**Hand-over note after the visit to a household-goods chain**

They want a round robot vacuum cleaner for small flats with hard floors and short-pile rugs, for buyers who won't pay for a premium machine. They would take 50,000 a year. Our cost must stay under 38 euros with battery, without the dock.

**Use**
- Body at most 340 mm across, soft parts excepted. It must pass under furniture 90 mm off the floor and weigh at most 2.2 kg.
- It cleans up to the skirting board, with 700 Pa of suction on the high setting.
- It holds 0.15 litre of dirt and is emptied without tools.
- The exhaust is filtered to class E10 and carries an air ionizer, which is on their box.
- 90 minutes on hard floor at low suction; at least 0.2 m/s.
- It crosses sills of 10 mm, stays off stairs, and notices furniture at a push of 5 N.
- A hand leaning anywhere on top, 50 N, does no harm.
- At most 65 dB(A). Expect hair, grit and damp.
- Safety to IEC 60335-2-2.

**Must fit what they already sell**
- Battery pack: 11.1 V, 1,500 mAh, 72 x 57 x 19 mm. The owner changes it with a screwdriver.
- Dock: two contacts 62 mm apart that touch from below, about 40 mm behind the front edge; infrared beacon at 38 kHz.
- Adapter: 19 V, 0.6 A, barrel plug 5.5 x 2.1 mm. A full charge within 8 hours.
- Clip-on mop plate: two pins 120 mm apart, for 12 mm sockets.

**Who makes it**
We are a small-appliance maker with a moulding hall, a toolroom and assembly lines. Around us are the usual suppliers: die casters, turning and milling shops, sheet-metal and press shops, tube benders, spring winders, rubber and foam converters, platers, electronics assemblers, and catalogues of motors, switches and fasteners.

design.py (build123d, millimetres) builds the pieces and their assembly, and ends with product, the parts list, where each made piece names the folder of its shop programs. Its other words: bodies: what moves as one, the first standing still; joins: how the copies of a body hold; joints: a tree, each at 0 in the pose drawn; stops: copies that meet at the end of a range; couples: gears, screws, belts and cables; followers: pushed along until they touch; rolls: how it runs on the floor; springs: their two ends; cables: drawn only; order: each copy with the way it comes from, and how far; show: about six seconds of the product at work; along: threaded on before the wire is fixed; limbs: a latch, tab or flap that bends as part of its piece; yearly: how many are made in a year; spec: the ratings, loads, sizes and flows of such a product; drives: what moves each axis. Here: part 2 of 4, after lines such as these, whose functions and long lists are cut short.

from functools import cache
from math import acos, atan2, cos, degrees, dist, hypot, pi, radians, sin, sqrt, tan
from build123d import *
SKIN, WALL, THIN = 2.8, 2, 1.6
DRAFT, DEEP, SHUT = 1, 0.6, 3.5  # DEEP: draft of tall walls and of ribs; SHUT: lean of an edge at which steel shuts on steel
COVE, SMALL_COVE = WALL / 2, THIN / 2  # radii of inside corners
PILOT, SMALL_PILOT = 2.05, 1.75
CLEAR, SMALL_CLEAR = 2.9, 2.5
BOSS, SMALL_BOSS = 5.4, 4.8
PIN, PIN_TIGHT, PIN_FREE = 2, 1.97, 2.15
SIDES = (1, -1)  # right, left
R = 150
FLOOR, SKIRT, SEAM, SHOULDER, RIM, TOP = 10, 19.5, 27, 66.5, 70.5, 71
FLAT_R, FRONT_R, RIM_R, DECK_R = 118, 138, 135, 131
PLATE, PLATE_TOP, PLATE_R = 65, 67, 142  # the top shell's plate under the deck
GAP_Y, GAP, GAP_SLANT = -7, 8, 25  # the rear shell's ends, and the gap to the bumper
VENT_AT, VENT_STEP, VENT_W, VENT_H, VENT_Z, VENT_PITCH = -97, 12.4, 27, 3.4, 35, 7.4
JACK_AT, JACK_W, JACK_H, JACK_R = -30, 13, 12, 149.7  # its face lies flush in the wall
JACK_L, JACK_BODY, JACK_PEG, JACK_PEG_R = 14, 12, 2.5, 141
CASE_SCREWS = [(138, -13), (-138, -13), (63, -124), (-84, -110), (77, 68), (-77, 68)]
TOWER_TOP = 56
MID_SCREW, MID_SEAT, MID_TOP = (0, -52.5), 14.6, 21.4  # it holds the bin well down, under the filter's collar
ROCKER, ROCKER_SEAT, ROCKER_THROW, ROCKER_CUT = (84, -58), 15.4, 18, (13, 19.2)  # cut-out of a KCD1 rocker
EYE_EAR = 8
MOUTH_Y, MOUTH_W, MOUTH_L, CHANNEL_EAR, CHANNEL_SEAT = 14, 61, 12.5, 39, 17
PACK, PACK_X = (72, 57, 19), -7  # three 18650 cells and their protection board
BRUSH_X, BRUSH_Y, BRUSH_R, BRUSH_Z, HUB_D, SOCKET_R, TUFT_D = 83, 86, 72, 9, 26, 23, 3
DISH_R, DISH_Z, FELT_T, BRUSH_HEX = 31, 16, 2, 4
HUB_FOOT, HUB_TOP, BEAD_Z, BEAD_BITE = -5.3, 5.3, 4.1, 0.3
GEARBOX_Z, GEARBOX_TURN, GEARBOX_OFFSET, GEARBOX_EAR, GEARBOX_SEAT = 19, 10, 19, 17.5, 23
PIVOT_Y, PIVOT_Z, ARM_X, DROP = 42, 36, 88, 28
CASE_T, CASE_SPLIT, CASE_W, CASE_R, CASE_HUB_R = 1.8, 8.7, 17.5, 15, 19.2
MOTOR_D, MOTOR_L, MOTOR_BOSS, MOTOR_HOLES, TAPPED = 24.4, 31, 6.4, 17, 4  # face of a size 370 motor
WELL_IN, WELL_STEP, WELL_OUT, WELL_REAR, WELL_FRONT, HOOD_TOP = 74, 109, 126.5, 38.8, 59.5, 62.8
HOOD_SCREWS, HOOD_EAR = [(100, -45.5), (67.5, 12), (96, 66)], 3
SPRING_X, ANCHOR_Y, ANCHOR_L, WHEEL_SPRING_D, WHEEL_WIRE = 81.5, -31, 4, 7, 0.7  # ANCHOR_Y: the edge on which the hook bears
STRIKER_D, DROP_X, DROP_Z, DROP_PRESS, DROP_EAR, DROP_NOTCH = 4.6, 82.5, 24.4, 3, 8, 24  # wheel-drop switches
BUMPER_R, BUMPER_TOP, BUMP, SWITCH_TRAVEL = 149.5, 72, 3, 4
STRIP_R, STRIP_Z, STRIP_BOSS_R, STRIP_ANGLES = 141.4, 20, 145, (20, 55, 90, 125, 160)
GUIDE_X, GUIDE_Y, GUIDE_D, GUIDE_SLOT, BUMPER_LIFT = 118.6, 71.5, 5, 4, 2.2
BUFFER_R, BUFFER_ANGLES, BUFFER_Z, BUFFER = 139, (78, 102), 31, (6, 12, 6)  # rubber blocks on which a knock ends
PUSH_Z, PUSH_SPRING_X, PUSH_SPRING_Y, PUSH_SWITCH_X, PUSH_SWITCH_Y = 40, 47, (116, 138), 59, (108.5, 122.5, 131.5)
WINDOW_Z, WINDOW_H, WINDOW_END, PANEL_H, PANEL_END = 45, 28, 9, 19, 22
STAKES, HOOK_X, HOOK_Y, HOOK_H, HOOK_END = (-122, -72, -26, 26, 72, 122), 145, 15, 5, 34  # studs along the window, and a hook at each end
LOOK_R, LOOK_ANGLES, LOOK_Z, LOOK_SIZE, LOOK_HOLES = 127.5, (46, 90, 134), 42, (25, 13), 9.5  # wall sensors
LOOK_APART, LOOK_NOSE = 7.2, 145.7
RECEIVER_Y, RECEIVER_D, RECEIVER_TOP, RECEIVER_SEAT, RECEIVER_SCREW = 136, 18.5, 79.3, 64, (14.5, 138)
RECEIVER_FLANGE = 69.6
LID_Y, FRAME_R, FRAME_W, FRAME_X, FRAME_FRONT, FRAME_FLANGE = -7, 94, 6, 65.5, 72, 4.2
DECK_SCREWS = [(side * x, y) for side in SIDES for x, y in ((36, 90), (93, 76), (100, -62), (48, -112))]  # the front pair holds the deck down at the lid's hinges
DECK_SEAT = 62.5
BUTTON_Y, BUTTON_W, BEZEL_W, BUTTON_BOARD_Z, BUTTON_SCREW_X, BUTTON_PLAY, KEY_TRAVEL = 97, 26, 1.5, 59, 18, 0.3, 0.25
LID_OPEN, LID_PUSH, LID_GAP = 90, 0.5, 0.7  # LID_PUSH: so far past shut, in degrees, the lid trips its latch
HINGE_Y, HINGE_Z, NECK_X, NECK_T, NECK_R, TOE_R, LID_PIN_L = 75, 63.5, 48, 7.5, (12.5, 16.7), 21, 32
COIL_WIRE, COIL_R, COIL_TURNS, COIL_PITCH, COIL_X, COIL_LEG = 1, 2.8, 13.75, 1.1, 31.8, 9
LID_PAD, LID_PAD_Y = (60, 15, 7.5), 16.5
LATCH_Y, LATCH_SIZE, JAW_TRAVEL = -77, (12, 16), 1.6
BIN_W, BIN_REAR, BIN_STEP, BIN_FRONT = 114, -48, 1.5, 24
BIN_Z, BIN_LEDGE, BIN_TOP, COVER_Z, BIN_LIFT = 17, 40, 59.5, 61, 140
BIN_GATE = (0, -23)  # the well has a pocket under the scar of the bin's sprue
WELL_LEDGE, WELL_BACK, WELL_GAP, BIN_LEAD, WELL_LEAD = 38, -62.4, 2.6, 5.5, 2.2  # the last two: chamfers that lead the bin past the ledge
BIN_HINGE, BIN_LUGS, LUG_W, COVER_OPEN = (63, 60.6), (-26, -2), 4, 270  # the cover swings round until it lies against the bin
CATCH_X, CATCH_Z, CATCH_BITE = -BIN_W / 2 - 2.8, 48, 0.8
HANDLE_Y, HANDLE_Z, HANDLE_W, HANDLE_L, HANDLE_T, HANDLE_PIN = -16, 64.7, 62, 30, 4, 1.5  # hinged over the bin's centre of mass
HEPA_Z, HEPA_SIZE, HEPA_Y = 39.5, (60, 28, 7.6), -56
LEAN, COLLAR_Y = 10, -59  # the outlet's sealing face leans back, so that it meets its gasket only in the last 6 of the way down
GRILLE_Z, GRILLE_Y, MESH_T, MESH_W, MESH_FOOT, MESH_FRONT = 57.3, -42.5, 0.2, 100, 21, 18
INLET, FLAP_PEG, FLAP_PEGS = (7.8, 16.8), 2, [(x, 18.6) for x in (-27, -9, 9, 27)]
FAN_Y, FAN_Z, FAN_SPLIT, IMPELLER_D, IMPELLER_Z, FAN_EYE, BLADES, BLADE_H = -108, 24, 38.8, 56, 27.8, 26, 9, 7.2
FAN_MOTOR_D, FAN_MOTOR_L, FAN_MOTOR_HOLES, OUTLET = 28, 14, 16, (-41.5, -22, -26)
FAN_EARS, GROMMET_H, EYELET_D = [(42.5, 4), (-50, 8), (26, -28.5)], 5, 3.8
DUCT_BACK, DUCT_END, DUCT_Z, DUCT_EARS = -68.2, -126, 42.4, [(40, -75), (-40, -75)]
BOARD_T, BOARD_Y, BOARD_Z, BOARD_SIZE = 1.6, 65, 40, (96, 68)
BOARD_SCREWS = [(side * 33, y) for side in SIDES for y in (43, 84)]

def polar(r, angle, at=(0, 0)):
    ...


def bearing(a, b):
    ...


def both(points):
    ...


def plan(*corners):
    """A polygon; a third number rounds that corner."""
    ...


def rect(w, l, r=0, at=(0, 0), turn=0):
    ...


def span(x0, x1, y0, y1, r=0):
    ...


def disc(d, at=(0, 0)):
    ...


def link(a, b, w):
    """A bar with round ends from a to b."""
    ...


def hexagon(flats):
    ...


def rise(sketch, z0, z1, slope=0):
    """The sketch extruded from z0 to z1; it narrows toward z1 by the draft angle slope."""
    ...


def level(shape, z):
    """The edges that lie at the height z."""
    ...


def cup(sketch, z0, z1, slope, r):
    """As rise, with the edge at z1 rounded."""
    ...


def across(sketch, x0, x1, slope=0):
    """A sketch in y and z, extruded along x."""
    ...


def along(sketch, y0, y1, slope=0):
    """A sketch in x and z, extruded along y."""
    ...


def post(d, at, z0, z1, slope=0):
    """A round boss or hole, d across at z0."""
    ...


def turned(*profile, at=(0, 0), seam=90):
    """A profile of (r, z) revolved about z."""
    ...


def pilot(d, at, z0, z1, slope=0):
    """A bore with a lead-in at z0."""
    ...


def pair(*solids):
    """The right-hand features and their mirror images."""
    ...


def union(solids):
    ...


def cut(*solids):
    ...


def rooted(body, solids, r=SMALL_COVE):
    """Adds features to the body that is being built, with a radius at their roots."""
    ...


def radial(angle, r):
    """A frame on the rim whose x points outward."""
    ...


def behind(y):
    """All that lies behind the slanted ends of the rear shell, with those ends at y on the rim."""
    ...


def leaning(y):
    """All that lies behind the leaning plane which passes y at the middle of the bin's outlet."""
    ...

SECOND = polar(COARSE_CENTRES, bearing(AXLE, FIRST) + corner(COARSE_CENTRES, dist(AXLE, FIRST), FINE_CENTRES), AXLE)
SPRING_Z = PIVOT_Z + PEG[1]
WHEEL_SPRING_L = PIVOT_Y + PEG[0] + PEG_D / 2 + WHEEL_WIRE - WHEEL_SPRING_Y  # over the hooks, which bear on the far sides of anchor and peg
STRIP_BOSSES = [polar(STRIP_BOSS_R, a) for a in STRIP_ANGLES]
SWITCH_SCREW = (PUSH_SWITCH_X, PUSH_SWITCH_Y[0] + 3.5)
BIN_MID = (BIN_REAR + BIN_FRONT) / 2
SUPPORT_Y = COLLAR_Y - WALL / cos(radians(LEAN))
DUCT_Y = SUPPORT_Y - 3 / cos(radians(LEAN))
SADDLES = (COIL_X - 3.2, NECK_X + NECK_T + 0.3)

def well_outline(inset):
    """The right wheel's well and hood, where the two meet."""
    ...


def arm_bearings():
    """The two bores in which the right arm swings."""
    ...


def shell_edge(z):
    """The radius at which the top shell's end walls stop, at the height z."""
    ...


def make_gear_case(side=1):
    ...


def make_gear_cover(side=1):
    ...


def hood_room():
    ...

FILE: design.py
@cache
def make_wheel_hood(side=1):
    inward = [(x, y + 9) if y < -WELL_REAR else (x, y - 9) if y > WELL_FRONT else (x + 9, y) for x, y in HOOD_SCREWS]
    y, z = PIVOT_Y + SECOND[0], PIVOT_Z + SECOND[1] + CASE_R
    with BuildPart() as hood:
        add(cup(well_outline(0), PIVOT_Z, HOOD_TOP, DEEP, SMALL_COVE + THIN))
        add([rise(link(a, b, 7.4), PIVOT_Z, PIVOT_Z + HOOD_EAR, DRAFT) for a, b in zip(HOOD_SCREWS, inward)])
        cut(hood_room(), *arm_bearings(), *(post(CLEAR, at, PIVOT_Z - 1, PIVOT_Z + HOOD_EAR + 1) for at in HOOD_SCREWS))
        # a cross rib is the arm's upper stop; under a hand's weight the fin above it bears on the top shell
        rooted(hood, rise(span(WELL_IN + 1, WELL_OUT - 1, y - 0.7, y + 0.7), z, HOOD_TOP - 1, -DRAFT) - along(rect(8.4, 8.4, 0, (SPRING_X, SPRING_Z)), y - 2, y + 2), 0.5)
        add(rise(span(ARM_X + 2, ARM_X + CASE_W - 1, y - 0.8, y + 0.8), HOOD_TOP, PLATE - 0.2, DRAFT))
        if side < 0:
            mirror(about=Plane.YZ, mode=Mode.REPLACE)
    return hood.part


def coil(outer, wire, length):
    with BuildPart() as spring:
        with BuildSketch():
            Circle(outer / 2)
            Circle(outer / 2 - wire, mode=Mode.SUBTRACT)
        extrude(amount=length)
    return spring.part


PUSH_WIRE, PUSH_SPRING_D, PUSH_SPRING_L = 0.45, 6, PUSH_SPRING_Y[1] - PUSH_SPRING_Y[0]


@cache
def make_wheel_spring():
    """Its hooks are crossed: one goes round the chassis' anchor, the other round the gear case's peg. The coils are drawn as a tube."""
    d, wire, length = WHEEL_SPRING_D, WHEEL_WIRE, WHEEL_SPRING_L
    root = d - wire / 2
    with BuildPart() as spring:
        add(Pos(0, 0, root) * coil(d, wire, length - 2 * root))
        for z, plane in ((d / 2, Plane.XZ), (length - d / 2, Plane.YZ)):
            add([Pos(0, 0, z) * (plane * Solid.make_torus((d - wire) / 2, wire / 2))])
        add([rise(rect(d - wire, wire / 2), root, root + wire / 2), rise(rect(wire / 2, d - wire), length - root, length - root - wire / 2)])
    return spring.part


@cache
def make_bumper_spring():
    """Its coils are drawn as a tube."""
    return coil(PUSH_SPRING_D, PUSH_WIRE, PUSH_SPRING_L)


# Top shell, deck, button and lid

def shell_room(grow=0):
    """The room under the top shell."""
    g = grow
    with BuildPart() as room:
        add(turned((0, SEAM - 1), (R - 2.2 + g, SEAM - 1), (R - 2.6 + g, SHOULDER - 1.1 + g / 2, WALL), (143.8 + g / 2, RIM - 2.5 + g, WALL),
                   (RIM_R + 2 - g, RIM - 2.1 + g, 1.5), (RIM_R + 1.8 - g, PLATE + g), (0, PLATE + g)))
        add(rise(behind(GAP_Y - 2.2 + g), SEAM - 1, TOP, DEEP), mode=Mode.INTERSECT)
        fillet([e for e in room.edges(Select.NEW) if abs(e.center().X) > R - 5.5 and e.center().Z > SEAM], COVE)
        add(turned((0, SEAM - 1), *((shell_edge(z) + g / 10, z) for z in (SEAM - 1, PLATE + g)), (0, PLATE + g), seam=-90) - rise(behind(GAP_Y - 12), 0, 80))
    return room.part


def ledge(y, z, foot, below, above=0, r=0, knee=4):
    """What lies under the step of the bin and its well, with a chamfer at the step's foot, and a chamfer or a radius at its top."""
    lean = tan(radians(DRAFT))
    upper = [(y - above * lean, z - above, r), (y + above, z, r)] if above else [(y, z, r)]
    lower = [(y - (z - foot) * lean - below - 3, foot - 3), (y - (z - foot - below) * lean, foot + below, knee)]
    return across(plan(*lower, *upper, (40, z), (40, foot - 3)), -70, 70)


def bin_well(grow):
    """The bin's well and the cups of the deck's screws, or their outsides grow further in."""
    g, x, front = grow, BIN_W / 2 + WELL_GAP + grow, BIN_FRONT + WELL_GAP + grow
    with BuildPart() as well:
        add(rise(plan((-x, -80), (x, -80), (x, front, 7 + g), (-x, front, 7 + g)), PLATE_TOP, BIN_Z - g, DRAFT))
        cut(leaning(WELL_BACK - g))
        fillet([e for e in well.edges() if e.center().Y < WELL_BACK + 1 and abs(e.center().X) > BIN_W / 2 and abs(e.tangent_at().Z) > 0.9], 7 + g)
        cut(ledge(BIN_STEP + 0.1 + g, WELL_LEDGE - g, BIN_Z - g, BIN_LEAD - 0.7 + 0.6 * g, WELL_LEAD - 0.6 * g, COVE))
        fillet(well.edges(Select.NEW) + level(well, BIN_Z - g), COVE + g)
    return [
        well.part,
        post(10 + 2 * g, BIN_GATE, BIN_Z + 1, BIN_Z - 0.8 - g, DRAFT),
        cup(span(-67 - g, 67 + g, BIN_LUGS[0] - 4 - g, BIN_LUGS[1] + 8 + g, 2 + g), PLATE_TOP, 48 - g, DRAFT, COVE + g),
        rise(span(CATCH_X - 3.1 - g, 0, BIN_MID - 9 - g, BIN_MID + 9 + g, 1 + g), PLATE_TOP, CATCH_Z - 3 - g, DRAFT),
        *(post(6.2 + 1.6 * g, at, PLATE_TOP, DECK_SEAT - g, DRAFT) for at in DECK_SCREWS)]


def hinge_pockets(grow):
    """The hollows for the lid's hinges, or their outsides grow further in."""
    g = grow
    outline = span(SADDLES[0] - 3 - g, SADDLES[1] + 5 + g, HINGE_Y - 12 - g, HINGE_Y + 5.5 + g, 1.5 + g)
    return pair(cup(outline, PLATE_TOP, HINGE_Z - COIL_R - COIL_WIRE / 2 - g, DRAFT, COVE + g))


def lid_outline(grow):
    """The outside of the lid frame, or what lies grow outside it."""
    return disc(2 * (FRAME_R + grow), (0, LID_Y)) - span(-R, R, FRAME_FRONT + grow, R) + span(-FRAME_X - grow, FRAME_X + grow, 0, FRAME_FRONT + grow)


def tray(grow):
    return cup(lid_outline(grow - FRAME_W + 0.5), PLATE_TOP, PLATE - grow, DRAFT, COVE)


def vents():
    """Exhaust slots, cut straight back."""
    x = lambda a: R * cos(radians(a))
    half = degrees(VENT_W / 2 / R)
    ends = [(x(VENT_AT + k * VENT_STEP - half), x(VENT_AT + k * VENT_STEP + half)) for k in (-1, 0, 1)]
    return [along(link((a + VENT_H / 2, z), (b - VENT_H / 2, z), VENT_H), -R - 5, -131) for a, b in ends for z in (VENT_Z + k * VENT_PITCH for k in range(4))]


def duct_notch():
    return rise(span(-35.6, 35.6, WELL_BACK - 7.5, HEPA_Y - 3), 58, BIN_Z - 4, -SHUT)


def jack_notch():
    return radial(JACK_AT, R) * rise(rect(8, JACK_W + 0.3), SEAM + JACK_H + 0.15, SEAM - 1, -SHUT)


@cache
def make_top_shell():
    with BuildPart() as shell:
        add(turned((0, SEAM), (R, SEAM), (R - 0.5, SHOULDER), (144.5, RIM - 0.5), (RIM_R, RIM, 0.5), (RIM_R - 0.2, PLATE_TOP, WALL), (0, PLATE_TOP)))
        add(rise(behind(GAP_Y), SEAM, TOP, DEEP), mode=Mode.INTERSECT)
        slots = [((x, y), (x, y - GUIDE_SLOT)) for x, y in both([(GUIDE_X, GUIDE_Y)])]
        add(rise(disc(2 * FRONT_R - 0.6) + (disc(2 * PLATE_R) & span(-R, R, 14, R)) + [link(*ends, GUIDE_D + 5.6) for ends in slots], PLATE, PLATE_TOP))
        cut(shell_room())
        rooted(shell, tray(WALL))
        add([*hinge_pockets(WALL), *(post(BOSS, at, TOWER_TOP, RIM - 1.5, -DEEP) for at in CASE_SCREWS if hypot(*at) > RIM_R)])
        rooted(shell, [*bin_well(WALL), *(post(BOSS, at, TOWER_TOP, PLATE + 1, -DEEP) for at in CASE_SCREWS if hypot(*at) < RIM_R),
                       *(post(SMALL_BOSS, at, BUTTON_BOARD_Z, PLATE + 1, -DRAFT) for at in both([(BUTTON_SCREW_X, BUTTON_Y)]))])
        cut(tray(0), *bin_well(0), *hinge_pockets(0))
        add([post(6, MID_SCREW, MID_SEAT, BIN_Z - 1, -DRAFT), post(BOSS, MID_SCREW, MID_TOP, BIN_Z - 1, -DRAFT)])
        # ribs that guide the bin, each with a ramp on top
        rib = lambda face, foot: plan((face - 0.2 - (50 - foot) / 57, foot), (face - 0.2, 50), (face + 2.4, 56), (face + 2.8, 56), (face + 2.4, foot))
        add(pair(*(along(rib(BIN_W / 2 + 0.5, foot), y - 1, y + 1) & rise(rect(2 * R, 1.1, 0, (0, y)), 57, 15, -DEEP) for y, foot in ((-38, BIN_Z - 0.5), (14, WELL_LEDGE - 0.5))),
                 across(rib(BIN_FRONT + 0.5, WELL_LEDGE - 0.5), 44, 46) & rise(rect(1.1, 2 * R, 0, (45, 0)), 57, 15, -DEEP)))
        # saddles of the lid's pins
        saddle = lambda x: rise(span(x, x + 1.6, HINGE_Y - 4, HINGE_Y + 6), HINGE_Z + 1.5, HINGE_Z - 4, -DEEP) - across(
            link((HINGE_Y, HINGE_Z), (HINGE_Y, TOP), PIN_FREE), x - 1, x + 3)
        add(pair(*map(saddle, SADDLES)))
        # the button is guided at its corners; a relief in each side clears the scar of its gate, however it is turned
        button_hole = rect(BUTTON_W, BUTTON_W, 4) + [rect(BUTTON_W + 1.6, 8, 0.5, turn=turn) for turn in (0, 90)]
        cut(*pair(rise(span(NECK_X - 2.4, NECK_X + NECK_T + 0.2, HINGE_Y - NECK_R[1] - 0.3, HINGE_Y + 4.5), 50, TOP, -DEEP)),
            *(rise(link(*ends, GUIDE_D + 0.2), PLATE - 1, TOP) for ends in slots),
            duct_notch(), jack_notch(), *vents(),
            rise(rect(MOUTH_W + 3.4, MOUTH_L + 3.4, 3.6, (0, MOUTH_Y)), WELL_LEDGE - 3, WELL_LEDGE + 1),
            rise(Pos(0, BUTTON_Y) * button_hole, PLATE - 1, TOP), rise(span(-20.5, 20.5, RECEIVER_Y - 15, R, 2), PLATE - 1, TOP),
            rise(rect(*LATCH_SIZE, 0, (0, LATCH_Y - 2)), PLATE - 3, TOP))
        cut(*(pilot(PILOT, at, TOWER_TOP, PLATE + 0.5, DEEP) for at in CASE_SCREWS), pilot(PILOT, MID_SCREW, MID_SEAT, MID_TOP + 1),
            *(post(SMALL_CLEAR, at, DECK_SEAT - 3, PLATE) for at in DECK_SCREWS),
            *(pilot(SMALL_PILOT, at, BUTTON_BOARD_Z, PLATE + 0.5) for at in both([(BUTTON_SCREW_X, BUTTON_Y)])))
    return shell.part


def deck_outline(inset):
    with BuildSketch() as outline:
        Circle(DECK_R - inset)
        with Locations((0, RECEIVER_Y)):
            Circle(15.5 + inset, mode=Mode.SUBTRACT)
        fillet([v for v in outline.vertices() if v.Y > 100], 12 - inset)
    return outline.sketch


@cache
def make_deck():
    with BuildPart() as deck:
        add(rise(deck_outline(0), PLATE_TOP, TOP, 2))
        chamfer(deck.edges().group_by(Axis.Z)[-1], 0.4)
        cut(rise(deck_outline(WALL), PLATE_TOP, TOP - SKIN, 2))
        add([post(SMALL_BOSS, at, DECK_SEAT, TOP - 1, -DEEP) for at in DECK_SCREWS])
        cut(rise(lid_outline(0.1), PLATE_TOP, TOP + 1), rise(rect(BUTTON_W + 0.2, BUTTON_W + 0.2, 4.1, (0, BUTTON_Y)), PLATE_TOP, TOP + 1),
            *(pilot(SMALL_PILOT, at, DECK_SEAT, TOP - 1.6) for at in DECK_SCREWS))
    return deck.part


@cache
def make_lid_frame():
    """The insert that frames the lid; its flange lies under the deck, and its ribs hold the hinge pins down."""
    with BuildPart() as frame:
        add([rise(lid_outline(FRAME_FLANGE), PLATE_TOP, TOP - SKIN), rise(lid_outline(0), TOP - SKIN, TOP)])
        cut(rise(lid_outline(-WALL), PLATE_TOP, TOP - WALL), rise(lid_outline(-FRAME_W), PLATE_TOP, TOP))
        add(pair(*(rise(span(x + 0.1, x + 1.5, HINGE_Y - 0.95, HINGE_Y + 0.95), PLATE_TOP, HINGE_Z + PIN / 2 + 0.1) for x in SADDLES)))
    return frame.part


COIL_TIP = (HINGE_Y - COIL_R, HINGE_Z - COIL_LEG)


def neck_profile():
    """The goose neck on which the lid swings, seen along the hinge. When the lid is open, the toe bears up against the tray."""
    at, (inner, outer), stop = (HINGE_Y, HINGE_Z), NECK_R, HINGE_Y + HINGE_Z - PLATE + WALL
    bow = disc(2 * outer, at) - disc(2 * inner, at) & plan(at, polar(30, 140, at), polar(30, 205, at), polar(30, 275, at))
    arm = plan((HINGE_Y - 1.5, HINGE_Z), (HINGE_Y - 1.5, HINGE_Z - outer + 0.3), (stop, HINGE_Z - outer + 0.3), (stop, HINGE_Z - TOE_R),
               (HINGE_Y + 3.4, HINGE_Z - TOE_R), (HINGE_Y + 3, HINGE_Z))
    return (bow - span(0, R, TOP - 1, R)) + arm + disc(6, at) + disc(4.2, COIL_TIP)


def neck_blank():
    return rise(span(NECK_X, NECK_X + NECK_T + 0.1, 50, 85), TOP - 1, HINGE_Z - TOE_R - 1, DEEP)


@cache
def make_lid():
    front, under = FRAME_FRONT - FRAME_W - LID_GAP, TOP - SKIN
    with BuildPart() as lid:
        add(rise(lid_outline(-FRAME_W - 0.4), under, TOP))
        cut(across(plan((front - 2.4, under), (front + 1, under), (front + 1, TOP + 1), (front, TOP + 1), (front, TOP - 0.5)), -R, R),
            rise((lid_outline(0) - lid_outline(-FRAME_W - 1.3)) & span(-R, R, 10, front - 3), under, TOP - 0.9))  # relief for the swing
        rim = turned((FRAME_R - 10, under), (FRAME_R - 8.8, under), (FRAME_R - 8.9, under - 1), (FRAME_R - 9.9, under - 1), at=(0, LID_Y))
        add(pair(rim & rise(span(5, R, -R, 50), 60, TOP)))
        add(pair(across(neck_profile(), NECK_X - 1, NECK_X + NECK_T + 1) & neck_blank()))
        cut(*pair(across(disc(PIN_TIGHT, (HINGE_Y, HINGE_Z)), NECK_X - 1, NECK_X + NECK_T + 1), across(disc(1.2, COIL_TIP), NECK_X - 1, NECK_X + NECK_T + 1)))
        hook = plan((LATCH_Y + 1.4, under + 1), (LATCH_Y + 1.2, 60.5), (LATCH_Y - 1.4, 60.5), (LATCH_Y - 2.4, 61.6), (LATCH_Y - 2.4, 62.2), (LATCH_Y - 1.2, 62.2), (LATCH_Y - 1.2, under + 1))
        add(across(hook, -2, 2) & rise(rect(3, 20, 0, (0, LATCH_Y)), under + 1, 60, DEEP))
    return lid.part


COIL_BEND, COIL_TAIL = 1.2, 8


@cache
def make_lid_spring():
    """A torsion spring about x: one leg lies in the top shell, the other is hooked into the goose neck."""
    end = COIL_TURNS * COIL_PITCH
    with BuildPart() as spring:
        with BuildLine():
            Line((0, -COIL_TAIL, -COIL_R), (0, 0, -COIL_R))
            add(Plane((0, 0, 0), x_dir=(0, 0, -1), z_dir=(1, 0, 0)) * Edge.make_helix(COIL_PITCH, end, COIL_R))
            FilletPolyline((end, -COIL_R, 0), (end, -COIL_R, -COIL_LEG), (end + 4, -COIL_R, -COIL_LEG), radius=COIL_BEND)
        sweep(Plane((0, -COIL_TAIL, -COIL_R), z_dir=(0, 1, 0)) * disc(COIL_WIRE), is_frenet=True)
    return spring.part


@cache
def make_button_bezel():
    with BuildPart() as bezel:
        extrude(rect(BUTTON_W + 3, BUTTON_W + 3, 5.5), TOP - SKIN - PLATE_TOP)
        extrude(rect(BUTTON_W, BUTTON_W, 4), TOP + 0.4 - PLATE_TOP)
        chamfer(bezel.edges().group_by(Axis.Z)[-1], 0.5)
        cut(rise(rect(BUTTON_W - 2 * BEZEL_W + 0.2, BUTTON_W - 2 * BEZEL_W + 0.2, 2.6), 0, 5, DRAFT))
    return bezel.part


KEY_H = 5  # a 6 x 6 tactile switch


@cache
def make_button():
    w, top = BUTTON_W - 2 * BEZEL_W - 0.2, TOP + 0.4 - PLATE_TOP
    with BuildPart() as button:
        add([rise(rect(BUTTON_W - 0.5, BUTTON_W - 0.5, 3.8), -BUTTON_PLAY, -BUTTON_PLAY - 1.4), rise(rect(w, w, 2.4), -BUTTON_PLAY, top, DRAFT)])
        fillet(button.edges().group_by(Axis.Z)[-1], 0.5)
        cut(cup(rect(w - 3, w - 3, 1.2), -BUTTON_PLAY - 1.4, top - THIN, DRAFT, SMALL_COVE))
        add(post(2.8, (0, 0), BUTTON_BOARD_Z + KEY_H - PLATE_TOP, top - 1, -DRAFT))
    return button.part


# Bumper

def bumper_ends(z0, z1, back=0):
    return rise(behind(GAP_Y + GAP - back), z0, z1, -DEEP)


def bumper_room(grow=0):
    g = grow
    return turned((0, SEAM - 1), (BUMPER_R - WALL + g, SEAM - 1), (BUMPER_R - 2.5 + g, 66.6 + g / 2, WALL), (143.3 + g / 2, 69.6 + g, WALL),
                  (RIM_R, BUMPER_TOP - WALL + g), (0, BUMPER_TOP - WALL + g), seam=-90)


def bumper_openings():
    """What the wall sensors look through, and the holes for the window's studs and hooks; cut straight forward."""
    x = [polar(BUMPER_R, a)[0] for a in LOOK_ANGLES]
    return [*(along(rect(22, 12, 2, (at, WINDOW_Z)), 85, 165) for at in x), *(along(disc(2.7, (at, WINDOW_Z)), 70, 165) for at in STAKES),
            *pair(along(rect(8, HOOK_H + 0.6, 0, (HOOK_X + 3.8, WINDOW_Z)), HOOK_Y - 0.3, 165, -DEEP))]


def hook_reliefs():
    """Where a hook's hole runs out along the wall, a notch from inside leaves a blunt land; cut straight back."""
    return pair(along(rect(5, HOOK_H + 1, 0, (HOOK_X - 2.6, WINDOW_Z)), HOOK_END, 0, -DEEP))


STRIP_BOSS_TOP = SEAM + 8


def swell():
    with BuildSketch() as outline:
        add(disc(24, (0, RECEIVER_Y)) + (disc(2 * RIM_R + 12) - disc(2 * RIM_R + 1)))
        add(span(-24, 24, 100, R) & disc(2 * RIM_R + 10), mode=Mode.INTERSECT)
        fillet([v for v in outline.vertices() if 10 < abs(v.X) < 14 and v.Y < RECEIVER_Y], 14)
    return outline.sketch


@cache
def make_bumper():
    """It goes on from the front with its springs, which grip their spigots, and its pegs then drop into their slots."""
    peg = GUIDE_D / 2
    with BuildPart() as bumper:
        add(turned((RIM_R, SEAM), (BUMPER_R, SEAM), (BUMPER_R - 0.5, 67.5), (144, BUMPER_TOP - 0.5), (RIM_R + 0.4, BUMPER_TOP), (RIM_R, BUMPER_TOP - 0.4), seam=-90))
        cut(bumper_room(), bumper_ends(SEAM - 1, BUMPER_TOP + 1))
        # the lip swells round the receiver's collar
        add(turned((0, 68), (10.9, 68), (10.7, BUMPER_TOP + 0.5), (10.2, BUMPER_TOP + 1), (0, BUMPER_TOP + 1), at=(0, RECEIVER_Y)) - bumper_room())
        add(rise(swell(), RECEIVER_FLANGE, BUMPER_TOP - 0.1))
        inner = [*(rise(link(at, polar(3, a, at), SMALL_BOSS), STRIP_BOSS_TOP, SEAM, DEEP) for at, a in zip(STRIP_BOSSES, STRIP_ANGLES)),
                 *pair(turned((1.1, PLATE + 0.1), (peg - 0.3, PLATE + 0.1), (peg, PLATE + 0.4), (peg, PLATE_TOP + 0.1), (peg + 0.9, PLATE_TOP + 0.1), (peg + 0.9, TOP), (1, TOP), at=(GUIDE_X, GUIDE_Y)),
                       post(3, (28, 135.5), PLATE_TOP + 0.1, TOP), post(SMALL_BOSS, RECEIVER_SCREW, RECEIVER_SEAT, TOP, -DEEP),
                       rise(span(RECEIVER_SCREW[0] - 0.55, RECEIVER_SCREW[0] + 0.55, RECEIVER_SCREW[1] + 1.5, R), RECEIVER_SEAT + 1, TOP, -DRAFT),
                       along(disc(7, (PUSH_SPRING_X, PUSH_Z)), PUSH_SPRING_Y[1], R, -DRAFT),
                       along(disc(PUSH_SPRING_D - 2 * PUSH_WIRE + 0.06, (PUSH_SPRING_X, PUSH_Z)), PUSH_SPRING_Y[1], PUSH_SPRING_Y[1] - 2.8, 3),
                       along(disc(4, (PUSH_SWITCH_X, PUSH_Z)), PUSH_SWITCH_Y[2], R, -DRAFT))]
        add(union(inner) & bumper_room(WALL / 2))
        cut(*bumper_openings(), *hook_reliefs(), post(RECEIVER_D + 0.2, (0, RECEIVER_Y), 66, 75, -DEEP), *(pilot(SMALL_PILOT, at, SEAM, STRIP_BOSS_TOP - 1.2) for at in STRIP_BOSSES),
            *(pilot(SMALL_PILOT, at, RECEIVER_SEAT, 70.2) for at in both([RECEIVER_SCREW])))
    return bumper.part


@cache
def make_bumper_strip():
    z, hook = STRIP_Z, SEAM - WALL - 0.3
    with BuildPart() as strip:
        add(turned((STRIP_R + 0.1, z), (147, z), (BUMPER_R - 0.1, z + 2.5), (BUMPER_R, SEAM), (BUMPER_R - 1.8, SEAM), (BUMPER_R - 1.9, z + 3.2), (146.3, z + 1.8),
                   (STRIP_R + 1.6, z + 1.8), (STRIP_R + 1.5, hook), (STRIP_R, hook), seam=-90))
        add([post(6.8, at, SEAM, z + 1.6, -DRAFT) for at in STRIP_BOSSES])
        cut(bumper_ends(SEAM, z - 1), *(post(4.7, at, z, SEAM - 2.4, DRAFT) for at in STRIP_BOSSES), *(post(SMALL_CLEAR, at, z, SEAM + 1) for at in STRIP_BOSSES))
    return strip.part


def wall_y(x, r):
    return sqrt(r * r - x * x)

@cache
def make_bumper_window(staked=True):
    r, z, half = BUMPER_R - 0.21, WINDOW_Z, WINDOW_H / 2
    ring = lambda *profile: turned(*profile, seam=-90)
    ends = lambda y, h: across(link((y + h / 2, z), (2 * R, z), h), -R - 9, R + 9)
    with BuildPart() as window:
        add(ring((r + 0.16, z - half), (r + 1.5, z - half + 0.4), (r + 1.7, z), (r + 1.5, z + half - 0.4), (r + 0.16, z + half), (r, z)) & ends(WINDOW_END, WINDOW_H + 0.2))
        half = PANEL_H / 2
        add(ring((r + 1, z - half - 0.4), (r + 2.1, z - half + 0.4), (r + 2.3, z), (r + 2.1, z + half - 0.4), (r + 1, z + half + 0.4)) & ends(PANEL_END, PANEL_H + 1))
        # the hook at each end slides behind the bumper's wall as the window goes on
        x, y = HOOK_X, HOOK_Y
        add(pair(rise(plan((x, y + 1.5), (x, y - 5), (x + 0.9, y - 5), (x + 1.4, y - 3.5), (x + 1.4, y), (r, y), (r, y + 1.5)), z - HOOK_H / 2, z + HOOK_H / 2)))
        for x in STAKES:
            inside = wall_y(x, r - WALL)
            add(along(disc(2.5, (x, z)), wall_y(x, r + 3), inside - (1.2 if staked else 3.6)) & post(2 * r + 1.8, (0, 0), SEAM, TOP))
            if staked:
                add(radial(bearing((0, 0), (x, inside)), r - WALL) * across(rect(3.7 * r / inside, 3.7, 1.8, (0, z)), -1.1, 1) & bumper_room())
    return window.part


CAP_T, CAP_SPIGOT = 1.6, 0.9
CONE, CONE_TOP = 34, 76.7  # the recess that mirrors level light down and inward
CONE_TIP = CONE_TOP - (RECEIVER_D / 2 - 2) * tan(radians(CONE))


@cache
def make_receiver_lens():
    r, top = RECEIVER_D / 2, RECEIVER_TOP - CAP_T
    with BuildPart() as lens:
        with BuildSketch(Plane.XZ):
            Polygon((r - 1.8, RECEIVER_SEAT), (r - 0.1, RECEIVER_SEAT), (r, RECEIVER_FLANGE), (r - 0.1, 75), (r - 0.5, 75.6), (r - 0.55, top),
                    (r - 2, top), (r - 2, CONE_TOP), (0, CONE_TIP), (0, CONE_TIP - THIN), (r - 2, CONE_TIP), align=None)
        revolve()
        add(rise((disc(RECEIVER_D + 2.4) - disc(RECEIVER_D - 1)) & span(-r - 2, r + 2, -r - 2, 3), RECEIVER_FLANGE, RECEIVER_FLANGE - 1.5))
    return lens.part


@cache
def make_receiver_cap():
    r = RECEIVER_D / 2
    with BuildPart() as cap:
        with BuildSketch(Plane.XZ):
            Polygon((0, CAP_T), (r - 0.3, CAP_T), (r + 0.1, CAP_T - 0.4), (r + 0.15, 0), (r - 2.03, 0), (r - 2.05, 0.3 - CAP_SPIGOT), (r - 2.3, -CAP_SPIGOT),
                    (r - 3.1, -CAP_SPIGOT), (r - 3.2, 0), (0, 0), align=None)
        revolve()
    return cap.part


SHADE_H = 5.4


def shade_length():
    """What lies between the shade's leaning ends."""
    return rise(span(-R, R, -2.2, LOOK_NOSE - LOOK_R), 0, SHADE_H, SHUT)


def shade_tunnels():
    return pair(rise(rect(4.3, 30, 0, (LOOK_APART / 2, 8)), 0, SHADE_H - 1.2, DRAFT) & shade_length())


@cache
def make_sensor_shade():
    """A black tunnel each for a wall sensor's emitter and phototransistor, so that the window's reflection passes from neither to the other."""
    half = LOOK_APART / 2 + 3.4
    with BuildPart() as shade:
        add([rise(rect(2 * half, R), 0, SHADE_H, DRAFT) & shade_length(), rise(link((-LOOK_HOLES, 2.5), (LOOK_HOLES, 2.5), 5.6), 0, THIN)])
        cut(*shade_tunnels(), *(post(SMALL_CLEAR, at, 0, SHADE_H) for at in both([(LOOK_HOLES, 2.5)])))
    return shade.part


@cache
def make_buffer():
    with BuildPart() as block:
        extrude(rect(*BUFFER[:2], 1), BUFFER[2])
    return block.part


# Bin

def bin_body(inset, top=BIN_TOP):
    """The outside of the bin, or what lies inset from it."""
    x, r = BIN_W / 2 - inset, SMALL_COVE + THIN - inset
    with BuildPart() as body:
        add(rise(span(-x, x, BIN_REAR + inset, BIN_FRONT - inset, 5 - inset), top, BIN_Z + inset, DRAFT))
        cut(ledge(BIN_STEP - inset, BIN_LEDGE + inset, BIN_Z + inset, BIN_LEAD - 0.6 * inset, r=SMALL_COVE + inset))
        fillet(body.edges(Select.NEW) + level(body, BIN_Z + inset), r)
    return body.part


def bin_rim(grow=0):
    x = BIN_W / 2 + 2 + grow
    return span(-x, x, BIN_REAR - 2 - grow, BIN_FRONT + 2 + grow, 7 + grow)


def hepa_outline(grow):
    return rect(HEPA_SIZE[0] + 2 * grow, HEPA_SIZE[1] + 2 * grow, max(grow, 0), (0, HEPA_Z))


COLLAR_END = COLLAR_Y - 3.5  # where the collar's draft starts


@cache
def make_bin(staked=True):
    hx, hz = BIN_HINGE
    with BuildPart() as box:
        add(bin_body(0))
        rooted(box, [rise(bin_rim(), BIN_TOP - THIN, BIN_TOP), along(hepa_outline(3), COLLAR_END, BIN_REAR + 1.2, -DEEP) - leaning(COLLAR_Y)], 0.6)
        add(rise(span(CATCH_X, 1 - BIN_W / 2, BIN_MID - 4, BIN_MID + 4), BIN_TOP, CATCH_Z, DEEP))
        lug = disc(5, BIN_HINGE) + plan((hx - 7, hz - 8), (hx - 2, hz - 3.4), (hx, hz - 2.5), (hx, hz), (hx - 2.5, hz), (hx - 2.55, BIN_TOP), (hx - 7, BIN_TOP))
        add([along(lug, y, y + LUG_W) & rise(span(0, R, y, y + LUG_W), hz + 3, hz - 9, DEEP) for y in BIN_LUGS])
        cut(bin_body(THIN), along(hepa_outline(1.6), COLLAR_END, BIN_REAR, DEEP), along(hepa_outline(-1.5), BIN_REAR - 1, BIN_REAR + 4),
            rise(span(1.5 - MOUTH_W / 2, MOUTH_W / 2 - 1.5, *INLET, 2), BIN_LEDGE - 1, BIN_LEDGE + 3), along(disc(PIN_TIGHT, BIN_HINGE), BIN_LUGS[0] - 1, BIN_LUGS[1] + LUG_W + 1))
        cut(rise(span(0, BIN_W / 2 - THIN + 0.35, GRILLE_Y, GRILLE_Y + 4.4), BIN_TOP, GRILLE_Z - 4, DRAFT))  # clears the scar of the coarse filter's gate
        # ledges under the coarse filter, ribs on the side walls before its leg and on the rear wall behind it, and the flap's pegs
        add(pair(rise(span(BIN_W / 2 - 5, BIN_W / 2 - 1.2, 12, 13.2), GRILLE_Z - THIN, BIN_LEDGE + 1, -DEEP),
                 *(rise(outline, GRILLE_Z - THIN - 3, BIN_Z + 1, -DEEP) for outline in (
                     span(BIN_W / 2 - 5, BIN_W / 2 - 1.6, GRILLE_Y + THIN + 0.5, GRILLE_Y + THIN + 1.6), span(40.4, 41.5, BIN_REAR + 1.6, GRILLE_Y - 0.5)))))
        top = BIN_LEDGE + THIN + FLAP_T
        add([post(FLAP_PEG, at, BIN_LEDGE + 1, top + (1 if staked else 2.3)) for at in FLAP_PEGS])
        if staked:
            add([post(1.5 * FLAP_PEG, at, top, top + 1) for at in FLAP_PEGS])
    return box.part


def handle_outline(grow):
    x = HANDLE_W / 2 + grow
    return plan((-x, HANDLE_Y + 2), (-x, HANDLE_Y - HANDLE_L - grow, 24 + grow), (x, HANDLE_Y - HANDLE_L - grow, 24 + grow), (x, HANDLE_Y + 2))


def catch_window():
    """The barb is moulded through it. One side follows the tab, and the other three lean."""
    window = lambda wider, slope: rise(span(CATCH_X - 0.34, CATCH_X + 1.1 + wider, BIN_MID - 3 - wider, BIN_MID + 3 + wider), CATCH_Z, TOP, -slope)
    return window(0, SHUT) & window(3, DEEP)


@cache
def make_bin_cover():
    (hx, hz), top = BIN_HINGE, COVER_Z + THIN
    with BuildPart() as cover:
        add(rise(bin_rim() + span(CATCH_X - 1.4, 0, BIN_MID - 8, BIN_MID + 8), COVER_Z, top))
        # the handle's bed, with a finger gap, and the stop ahead of its hinge
        bed = handle_outline(2.8) - handle_outline(0.3) - span(-11, 11, -R, HANDLE_Y) + span(-HANDLE_W / 2 - 2.8, HANDLE_W / 2 + 2.8, HANDLE_Y + 2, HANDLE_Y + 4.4)
        rooted(cover, rise(bed, top - 0.5, HANDLE_Z + 2.2, DEEP), 0.5)
        lug = disc(5, BIN_HINGE) + plan((hx - 16, COVER_Z), (hx, COVER_Z), (hx, hz + 2.5), (hx - 5, hz + 3.6), (hx - 16, top))
        add([along(lug, y, y + LUG_W) for y in (BIN_LUGS[0] + LUG_W + 0.2, BIN_LUGS[1] - LUG_W - 0.2)])
        tab = rise(span(CATCH_X - 1.4, CATCH_X - 0.2, BIN_MID - 8, BIN_MID + 8), COVER_Z, CATCH_Z - 2, DEEP)
        barb = along(plan((CATCH_X - 0.8, CATCH_Z), (CATCH_X + CATCH_BITE, CATCH_Z), (CATCH_X + CATCH_BITE, CATCH_Z - 0.4),
                          (CATCH_X - 0.35, CATCH_Z - 2), (CATCH_X - 0.8, CATCH_Z - 2)), BIN_MID - 2.8, BIN_MID + 2.8)
        # the long ribs keep the cover flat on its seal, the short ones hold the coarse filter down
        add([rise(span(8 - BIN_W / 2, BIN_W / 2 - 8, y, y + 1.2), COVER_Z, COVER_Z - 3.2, DRAFT) for y in (BIN_REAR + 2.4, BIN_FRONT - 3.6)])
        add([tab, barb, *pair(rise(span(BIN_W / 2 - 6, BIN_W / 2 - 4.8, GRILLE_Y + 8, BIN_FRONT - 8), COVER_Z, GRILLE_Z + 0.1, DRAFT))])
        cut(catch_window(), along(disc(PIN_FREE, BIN_HINGE), BIN_LUGS[0], BIN_LUGS[1] + LUG_W), across(disc(HANDLE_PIN + 0.15, (HANDLE_Y, HANDLE_Z)), -40, 40))
    return cover.part


@cache
def make_bin_handle():
    half = HANDLE_T / 2
    with BuildPart() as handle:
        extrude((handle_outline(0) - handle_outline(-HANDLE_T)) & span(-R, R, -R, HANDLE_Y), half, both=True)
        add(pair(across(disc(HANDLE_T, (HANDLE_Y, 0)), HANDLE_W / 2 - HANDLE_T, HANDLE_W / 2)))
        cut(across(disc(HANDLE_PIN - 0.02, (HANDLE_Y, 0)), -40, 40))
    return handle.part


GRILLE = Pos(0, GRILLE_Y + THIN, GRILLE_Z - THIN)  # the coarse filter and its mesh are drawn from the inside corner of their angle
MESH_LEG, MESH_ROOF = GRILLE.position.Z - MESH_FOOT, MESH_FRONT - GRILLE.position.Y


def grille_section(grow):
    """The room inside the coarse filter's angle, seen along x, or what lies grow outside it."""
    return plan((-grow, -R), (-grow, grow, 4.4 + grow), (R, grow), (R, -R))


@cache
def make_mesh():
    """Woven nylon on the dirty side of the coarse filter, drawn as a sheet."""
    with BuildPart() as mesh:
        add(across((grille_section(MESH_T) - grille_section(0)) & span(-R, MESH_ROOF, -MESH_LEG, R), -MESH_W / 2, MESH_W / 2))
    return mesh.part


@cache
def make_coarse_filter():
    """A slotted angle that carries the mesh, with a fin to lift it by. The bin holds 0.2 litre before it."""
    slots, pitch, half, side = 12, 8.2, 2.8, BIN_W / 2 - THIN - 0.2
    with BuildPart() as grille:
        add(across(grille_section(THIN) - grille_section(0), -BIN_W / 2, BIN_W / 2))
        add(GRILLE.inverse() * cup(span(-side, side, BIN_REAR - 3, BIN_FRONT - THIN - 0.3, 3.4), BIN_TOP, BIN_Z + THIN, DRAFT, SMALL_COVE), mode=Mode.INTERSECT)
        slot = lambda a, b: across(plan((a[0] - 1, a[1] + 1), (b[0] - 1, b[1] + 1), (b[0] + 2.6, b[1] - 2.6), (a[0] + 2.6, a[1] - 2.6)), -4, 4)
        taper = lambda outside, inside: plan((-half - 0.1, outside), (half + 0.1, outside), (half - 0.2, inside), (0.2 - half, inside))
        upright, flat = rise(taper(-THIN - 1, 1), -R, R), along(taper(THIN + 1, -1), -R, R)
        row = union([*(slot((-THIN, z0), (-THIN, z1)) & upright for z0, z1 in ((-31, -19), (-16, -4))),
                     *(slot((y0, THIN), (y1, THIN)) & flat for y0, y1 in ((4.4, 19), (22, 37), (40, 55)))])
        cut(*(Pos((k - (slots - 1) / 2) * pitch, 0, 0) * row for k in range(slots)), make_mesh())
        top = COVER_Z - 0.3 - GRILLE.position.Z
        add(across(plan((15, THIN), (16, top), (45, top), (51, THIN)), -1, 1) & rise(rect(1.5, 2 * R), THIN, top, 3))
    return grille.part


SUPPORT_EAR = 10


def outlet(y):
    """A frame in the leaning plane through y, whose z points forward."""
    return Pos(0, y, HEPA_Z) * Rot(LEAN - 90, 0, 0)


@cache
def make_filter_support():
    """It is drawn out by its two ears. The leaning flange seats only one way up."""
    w, h, _ = HEPA_SIZE
    with BuildPart() as support:
        flange = along(hepa_outline(3) + rect(w + 2 * SUPPORT_EAR, 14, 3, (0, HEPA_Z)), SUPPORT_Y - 5, COLLAR_Y + 5) & leaning(COLLAR_Y)
        add([flange, along(hepa_outline(1.6), COLLAR_END, BIN_REAR - 0.2, DEEP)])
        # ribs stand 0.1 proud in the middle of the long walls, which spring back
        add([along(disc(1.2, (x, HEPA_Z + way * (h / 2 + 1.1))), COLLAR_END, BIN_REAR - 1, DEEP) for x in (-8, 8) for way in SIDES])
        cut(leaning(SUPPORT_Y), along(hepa_outline(0.05), HEPA_Y, BIN_REAR, -DEEP), along(hepa_outline(-1.5), SUPPORT_Y - 5, HEPA_Y + 1, -DEEP),
            outlet(SUPPORT_Y) * rise(rect(w - 1, h - 0.6), -0.1, 1.4, 45))
    return support.part


def gasket(outer, inner, thickness):
    with BuildPart() as ring:
        extrude(outer - inner, thickness)
    return ring.part


GASKET_T, SEAL_T, FLAP_T = 3, 2, 0.5


@cache
def make_inlet_gasket():
    return gasket(rect(MOUTH_W + 7, MOUTH_L + 7, 5), rect(MOUTH_W - 1, MOUTH_L - 1, 2), GASKET_T)


@cache
def make_outlet_gasket():
    return gasket(rect(HEPA_SIZE[0] + 8, HEPA_SIZE[1] + 7, 3), rect(*HEPA_SIZE[:2], 2), GASKET_T + 1)


@cache
def make_fan_gasket():
    return gasket(disc(FAN_EYE + 10), disc(FAN_EYE + 1), GASKET_T)


@cache
def make_bin_seal():
    return gasket(bin_rim(-0.4), bin_rim(-3.4), SEAL_T)


@cache
def make_inlet_flap():
    """It is pegged ahead of the inlet, and so throws the dirt back into the bin."""
    return gasket(span(-MOUTH_W / 2 - 1, MOUTH_W / 2 + 1, INLET[0] - 1.75, BIN_FRONT - THIN - 1.2, 2), [disc(FLAP_PEG + 0.1, at) for at in FLAP_PEGS], FLAP_T)


@cache
def make_battery_pad():
    with BuildPart() as pad:
        extrude(rect(30, 10, 2), 1.5)
    return pad.part


@cache
def make_lid_pad():
    """It holds the bin down on the inlet gasket."""
    with BuildPart() as pad:
        extrude(rect(*LID_PAD[:2], 3), LID_PAD[2])
    return pad.part


# Fan

def spiral(grow):
    """The volute's room: two half circles and the outlet."""
    x0, x1, end = OUTLET
    with BuildSketch() as room:
        add(disc(2 * (32 + grow), (1.5, 0)) & span(-R, R, -R, 0))
        add(disc(2 * (37.5 + grow), (-4, 0)) & span(-R, R, 0, R))
        add(span(x0 - grow, x1 + grow, end - (grow < THIN) * 4, 0))
    return room.sketch


def volute_room(grow=0):
    return cup(spiral(grow), FAN_SPLIT, FAN_Z + THIN - grow, DRAFT, SMALL_COVE + grow)


def beyond_outlet():
    """The outlet ends in a leaning plane."""
    x0, x1, end = OUTLET
    high = FAN_SPLIT - FAN_Z
    return across(plan((end, FAN_SPLIT), (end + high * tan(radians(SHUT)), FAN_Z), (end - 5, FAN_Z), (end - 5, FAN_SPLIT)), x0 - 3, x1 + THIN)


@cache
def make_volute():
    with BuildPart() as volute:
        add(rise(spiral(THIN), FAN_SPLIT, FAN_Z, DRAFT))
        add([rise(link(at, polar(8, bearing(at, (0, 0)), at), 10), FAN_SPLIT, FAN_SPLIT - WALL) for at in FAN_EARS])
        cut(volute_room(), beyond_outlet(), post(7, (0, 0), 0, FAN_SPLIT), *(post(2.2, at, 0, FAN_SPLIT) for at in both([(FAN_MOTOR_HOLES / 2, 0)])),
            *(post(5.6, at, 0, FAN_SPLIT + 1) for at in FAN_EARS))
    return volute.part


@cache
def make_volute_cover():
    with BuildPart() as cover:
        extrude(spiral(THIN), THIN)
        extrude((spiral(-0.1) - spiral(-1.2)) & span(-R, R, -14, R), -1.2)
        Hole(FAN_EYE / 2, 5)
    return cover.part


IMPELLER_T = 1.4


@cache
def make_impeller():
    r = IMPELLER_D / 2
    vane = lambda side: [polar(a, b + degrees(side * 0.85 / a)) for a, b in ((13.5, 0), (20.5, -24), (r - 0.4, -42))]
    with BuildSketch() as blade:
        with BuildLine():
            ThreePointArc(*vane(1))
            ThreePointArc(*vane(-1))
            Line(vane(1)[0], vane(-1)[0])
            Line(vane(1)[2], vane(-1)[2])
        make_face()
    with BuildPart() as impeller:
        add(turned((0, 0), (r, 0), (r, IMPELLER_T), (4.5, IMPELLER_T), (2.8, 3), (2.5, 6), (0, 6)))
        with PolarLocations(0, BLADES):
            add(rise(blade.sketch, IMPELLER_T, IMPELLER_T + BLADE_H, 1.5))
        cut(pilot(PIN_TIGHT, (0, 0), 0, 7))
    return impeller.part


@cache
def make_impeller_shroud():
    r, eye = IMPELLER_D / 2, FAN_EYE / 2
    with BuildPart() as shroud:
        with BuildSketch(Plane.XZ):
            Polygon((eye - 0.9, -1), (eye + 0.2, -1), (eye + 0.3, 0), (r, 0), (r, 1.2), (eye + 0.6, 1.2), (eye + 0.4, 1.8), (eye - 1, 1.8), align=None)
        revolve()
    return shroud.part


def duct_body(inset):
    """The duct from the filter to the fan's eye: a tall mouth and a flat tunnel."""
    w, h = HEPA_SIZE[0] + 2 * THIN - 2 * inset, HEPA_SIZE[1] + 2 * THIN - 2 * inset
    front = DUCT_Y + 3.4 + (inset > 0)
    tunnel = lambda outline, end: Plane.XZ * cup(outline, -front, -end - inset, DEEP, 0.7 + THIN - inset)
    return [tunnel(span(0.5 - w / 2, w / 2 - 0.5, HEPA_Z - h / 2, DUCT_Z + 8 - inset, 3.6 - inset), DUCT_BACK),
            tunnel(span(-w / 2, w / 2, DUCT_Z - 0.5 + inset, HEPA_Z + h / 2 - 0.3, 3.1 - inset), DUCT_END)]


def duct_holes():
    return [post(FAN_EYE + 1, (0, FAN_Y), DUCT_Z - 5, DUCT_Z + 3), *(post(CLEAR, at, DUCT_Z - 5, DUCT_Z + 3) for at in DUCT_EARS)]


@cache
def make_fan_duct():
    x, y = DUCT_EARS[0]
    with BuildPart() as duct:
        add(duct_body(0))
        add(leaning(DUCT_Y), mode=Mode.INTERSECT)
        fillet(duct.edges().sort_by_distance((0, DUCT_BACK, DUCT_Z))[0], SMALL_COVE)
        rooted(duct, (along(rect(HEPA_SIZE[0] + 10, HEPA_SIZE[1] + 8, 3, (0, HEPA_Z)), DUCT_Y + 5, DUCT_Y - 7) & leaning(DUCT_Y)) - leaning(DUCT_Y - WALL))
        add(pair(along(span(29.5, x + 4.5, DUCT_Z - 0.11, DUCT_Z + 2.31), DUCT_Y, y - 4.5, DEEP) & leaning(DUCT_Y - WALL)))
        cut(*duct_body(THIN), *duct_holes())
    return duct.part


# Circuit boards

def board(outline, holes, d):
    with BuildPart() as bare:
        extrude(outline, BOARD_T)
        with Locations(*holes):
            Hole(d / 2, 2 * BOARD_T)
    return bare.part


BOARDS = {  # width, length, holes, their size
    "main": (*BOARD_SIZE, [(x, y - BOARD_Y) for x, y in BOARD_SCREWS], 2.9),
    "button": (44, 20, both([(BUTTON_SCREW_X, 0)]), 2.4),
    "wall": (*LOOK_SIZE, both([(LOOK_HOLES, 2.5)]), 2.4),
    "receiver": (36, 14, both([(RECEIVER_SCREW[0], 0)]), 2.4)}


@cache
def make_board(name):
    w, l, holes, d = BOARDS[name]
    return board(rect(w, l, 1), holes, d)


def make_main_board():
    return make_board("main")


def make_button_board():
    return make_board("button")


def make_wall_sensor_board():
    return make_board("wall")


def make_receiver_board():
    return make_board("receiver")


def make_right_gear_case():
    return make_gear_case(1)


def make_left_gear_case():
    return make_gear_case(-1)


def make_right_gear_cover():
    return make_gear_cover(1)


def make_left_gear_cover():
    return make_gear_cover(-1)


def make_right_wheel_hood():
    return make_wheel_hood(1)


def make_left_wheel_hood():
    return make_wheel_hood(-1)


# Bought parts

def revolved(*profile):
    with BuildPart() as part:
        with BuildSketch(Plane.XZ):
            Polygon(*profile, align=None)
        revolve()
    return part.part


@cache
def make_screw(d, length, tapping=True):
    """A pan head screw with a cross recess."""
    head, high = (0.95 * d, 0.83 * d) if tapping else ({2: 2, 3: 2.8}[d], 0.8 * d)
    tip = [(0, -length), (0.1 * d, -length), (d / 2, 0.8 * d - length)] if tapping else [(0, -length), (0.38 * d, -length), (d / 2, 0.12 * d - length)]
    with BuildPart() as screw:
        add(revolved(*tip, (d / 2, 0), (head, 0), (head, 0.55 * high), (0.65 * head, high), (0, high)))
        cut(rise(rect(d, d / 4) + rect(d / 4, d), 0.45 * high, high))
    return screw.part


@cache
def make_dowel(d, length):
    return revolved((0, 0), (0.4 * d, 0), (d / 2, d / 10), (d / 2, length - d / 10), (0.4 * d, length), (0, length))


def make_ring(bore, outside, high):
    return revolved((bore / 2, 0), (outside / 2, 0), (outside / 2, high), (bore / 2, high))


def make_e_clip():
    with BuildPart() as clip:
        extrude(disc(7) - disc(3.2) - plan((0, -1.3), (4, -1.6), (4, 1.6), (0, 1.3)), 0.6)
    return clip.part


def make_grommet():
    lip = (GROMMET_H - WALL) / 2
    return revolved((EYELET_D / 2, 0), (4, 0), (4, lip), (2.8, lip), (2.8, lip + WALL), (4, lip + WALL), (4, GROMMET_H), (EYELET_D / 2, GROMMET_H))


def make_eyelet():
    """The screw clamps it, and so leaves the grommet soft."""
    return revolved((1.35, 0), (EYELET_D / 2, 0), (EYELET_D / 2, GROMMET_H), (3.5, GROMMET_H), (3.5, GROMMET_H + 0.5), (1.35, GROMMET_H + 0.5))


def make_wheel_motor():
    with BuildPart() as motor:
        add([post(MOTOR_D, (0, 0), 0, -MOTOR_L), post(MOTOR_BOSS, (0, 0), 0, 1.7), post(10, (0, 0), -MOTOR_L, -MOTOR_L - 1)])
        add([post(MOTOR_D - 1, (0, 0), -MOTOR_L - 1, -MOTOR_L - 2.4), rise(rect(4, 11, 0, (9, 0)), -MOTOR_L - 2.4, -MOTOR_L - 7)])
        cut(post(PIN + 0.1, (0, 0), -40, 3), *(post(3, at, 0, -TAPPED) for at in both([(MOTOR_HOLES / 2, 0)])))
    return motor.part


def make_wheel_rotor():
    """The motor's shaft, with the encoder's magnet disc on its tail. Here as on the fan motor and the pins, the knurl isn't drawn."""
    tail, r = -MOTOR_L - 3, PIN / 2
    return revolved((0, tail - 3), (6, tail - 3), (6, tail), (r, tail), (r, 6.4), (0.7, 6.7), (0, 6.7))


def make_brush_gearmotor():
    at, seat = (GEARBOX_OFFSET, 0), GEARBOX_SEAT - GEARBOX_Z
    ears = [(GEARBOX_OFFSET, way * GEARBOX_EAR) for way in SIDES]
    with BuildPart() as unit:
        extrude(link((0, 0), at, 20) + disc(26, at), 10)
        add([post(MOTOR_D, at, 10, 30), post(7, at, 30, 31.5), post(8, (0, 0), 0, DISH_Z + 0.2 - GEARBOX_Z), rise(link(*ears, 7), seat, seat + WALL)])
        cut(post(5.1, (0, 0), -5, 8.1), *(post(CLEAR, ear, 0, 10) for ear in ears))
    return unit.part


def make_brush_shaft():
    z, throat = BRUSH_Z - GEARBOX_Z, BRUSH_HEX / 2 - BEAD_BITE - 0.05
    bead, shoulder = z + BEAD_Z, z + HUB_TOP + 0.1
    with BuildPart() as shaft:
        add(rise(hexagon(BRUSH_HEX), shoulder, z - 2.4))
        add(turned((0, z - 2.4), (1.5, z - 2.4), (2.4, z - 1.4), (2.4, bead - 1.5), (throat, bead - 0.2), (throat, bead + 0.2), (2.2, shoulder), (0, shoulder)), mode=Mode.INTERSECT)
        add(post(5, (0, 0), 8, shoulder))
    return shaft.part


def make_fan_motor():
    with BuildPart() as motor:
        add([post(FAN_MOTOR_D, (0, 0), 0, -FAN_MOTOR_L), post(6.8, (0, 0), 0, 1.5)])
        cut(post(PIN + 0.1, (0, 0), -12.1, 3), *(post(2, at, 0, -TAPPED) for at in both([(FAN_MOTOR_HOLES / 2, 0)])))
    return motor.part


def make_fan_rotor():
    return revolved((0, -12), (PIN / 2, -12), (PIN / 2, 9.5), (0.7, 9.8), (0, 9.8))


def make_battery():
    with BuildPart() as pack:
        add(across(rect(PACK[1], PACK[2], 8, (0, PACK[2] / 2)), -PACK[0] / 2, PACK[0] / 2))
    return pack.part


def make_hepa_filter():
    w, h, t = HEPA_SIZE
    pleats, pitch = 20, (w - 4) / 20
    with BuildPart() as element:
        extrude(rect(w, h) - rect(w - 4, h - 2), t)
        zigzag = [(2 - w / 2 + k * pitch / 2, 0.4 if k % 2 else t - 1.6) for k in range(2 * pleats + 1)]
        add(along(plan(*zigzag, *((x, z + 1.2) for x, z in zigzag[::-1])), 1 - h / 2, h / 2 - 1))
    return element.part


def snap_body(w, l, depth, panel):
    """A case that hangs in a panel by a barbed leaf at each end."""
    leaf = plan((l / 2 - 0.7, -depth), (l / 2 - 0.05, -depth), (l / 2 + 0.5, -panel - 0.05), (l / 2 - 0.05, -panel - 0.05), (l / 2 - 0.05, -0.6), (l / 2 - 0.7, -0.6))
    leaves = across(leaf, -2, 2)
    case = rise(rect(w - 0.1, l - 0.1), 0, -depth) - [rise(rect(5, 3.4, 0, (0, way * l / 2)), 0, 1 - depth) for way in SIDES]
    return [case, leaves, leaves.mirror(Plane.XZ)]


def make_rocker_switch():
    with BuildPart() as switch:
        add([*snap_body(*ROCKER_CUT, 11, WALL), rise(rect(15, 21, 1), 0, 2), *(rise(rect(4.8, 0.8, 0, (0, way * 3.5)), -11, -17) for way in SIDES)])
        cut(rise(rect(10.2, 14.8), 3, -4.5), across(disc(2.1), -5.9, 5.9))
    return switch.part


def make_rocker_paddle():
    """Switched on."""
    with BuildPart() as paddle:
        add([across(disc(14.4) & plan((-8, -3), (8, -1), (8, 5.6), (0, 3.4), (-8, 2.4)), -5, 5), across(disc(2), -5.8, 5.8)])
    return paddle.part


def make_jack():
    """A 5.5 x 2.1 barrel socket, drawn from its face; x points outward. It stands on its peg in the chassis, and its nose fills the notch in the top shell.
    Its flange lies behind the wall and before the chassis' cheeks, which take the pull and the push of the plug."""
    top, foot = JACK_W / 2, JACK_W / 2 + JACK_H * tan(radians(SHUT))
    with BuildPart() as jack:
        add([across(plan((-foot, 0), (foot, 0), (top, JACK_H), (-top, JACK_H)), -3, 0), rise(span(-3.7, -2.4, -foot - 1.5, foot + 1.5), 0, JACK_H + 1.5),
             rise(span(-JACK_L, -3, -JACK_BODY / 2, JACK_BODY / 2), 0, JACK_H - 1), post(JACK_PEG, (JACK_PEG_R - JACK_R, 0), 0, -3.5)])
        barrel = (0, JACK_H / 2)
        cut(across(disc(6, barrel) - disc(2, barrel), -10, 1), across(disc(6, barrel), -1.5, 1))
    return jack.part


def make_floor_sensor():
    """An infrared pair in a case with one ear; x points outward."""
    with BuildPart() as sensor:
        add([rise(rect(7, 19), 0, 11), rise(rect(5, 17), 0, -3), rise(link((-EYE_EAR, 0), (-3, 0), 6), 4, 5.6), *(post(3, (0, way * 4), -3, -4) for way in SIDES)])
        cut(post(SMALL_CLEAR, (-EYE_EAR, 0), 0, 9))
    return sensor.part


SWITCH_L = PUSH_SWITCH_Y[1] - PUSH_SWITCH_Y[0]


def make_bump_switch():
    """A long-travel detector switch, drawn from its front face; a groove in its underside sits on a rib."""
    with BuildPart() as switch:
        add(rise(span(-4, 4, -SWITCH_L, -1), -3, 3))
        cut(post(SMALL_CLEAR, (0, SWITCH_SCREW[1] - PUSH_SWITCH_Y[1]), -4, 4), along(disc(4.2), -8.5, -2), along(disc(3.1), -3, 0),
            rise(span(-0.7, 0.7, SWITCH_SCREW[1] - PUSH_SWITCH_Y[1], 0), -4, -2.3))
    return switch.part


def make_bump_plunger():
    with BuildPart() as plunger:
        add([along(disc(3), -2, PUSH_SWITCH_Y[2] - PUSH_SWITCH_Y[1]), along(disc(4), -2, SWITCH_TRAVEL - 8.5)])
    return plunger.part


def make_drop_switch():
    """An upright detector switch with one ear, drawn from its top face."""
    with BuildPart() as switch:
        add([rise(rect(7, 8), 0, -10), rise(link((0, -DROP_EAR), (0, -3), 6), -4, -2.4)])
        cut(post(SMALL_CLEAR, (0, -DROP_EAR), 0, -5), post(4.2, (0, 0), -1, -3.5 - SWITCH_TRAVEL), post(3.1, (0, 0), 0, -2))
    return switch.part
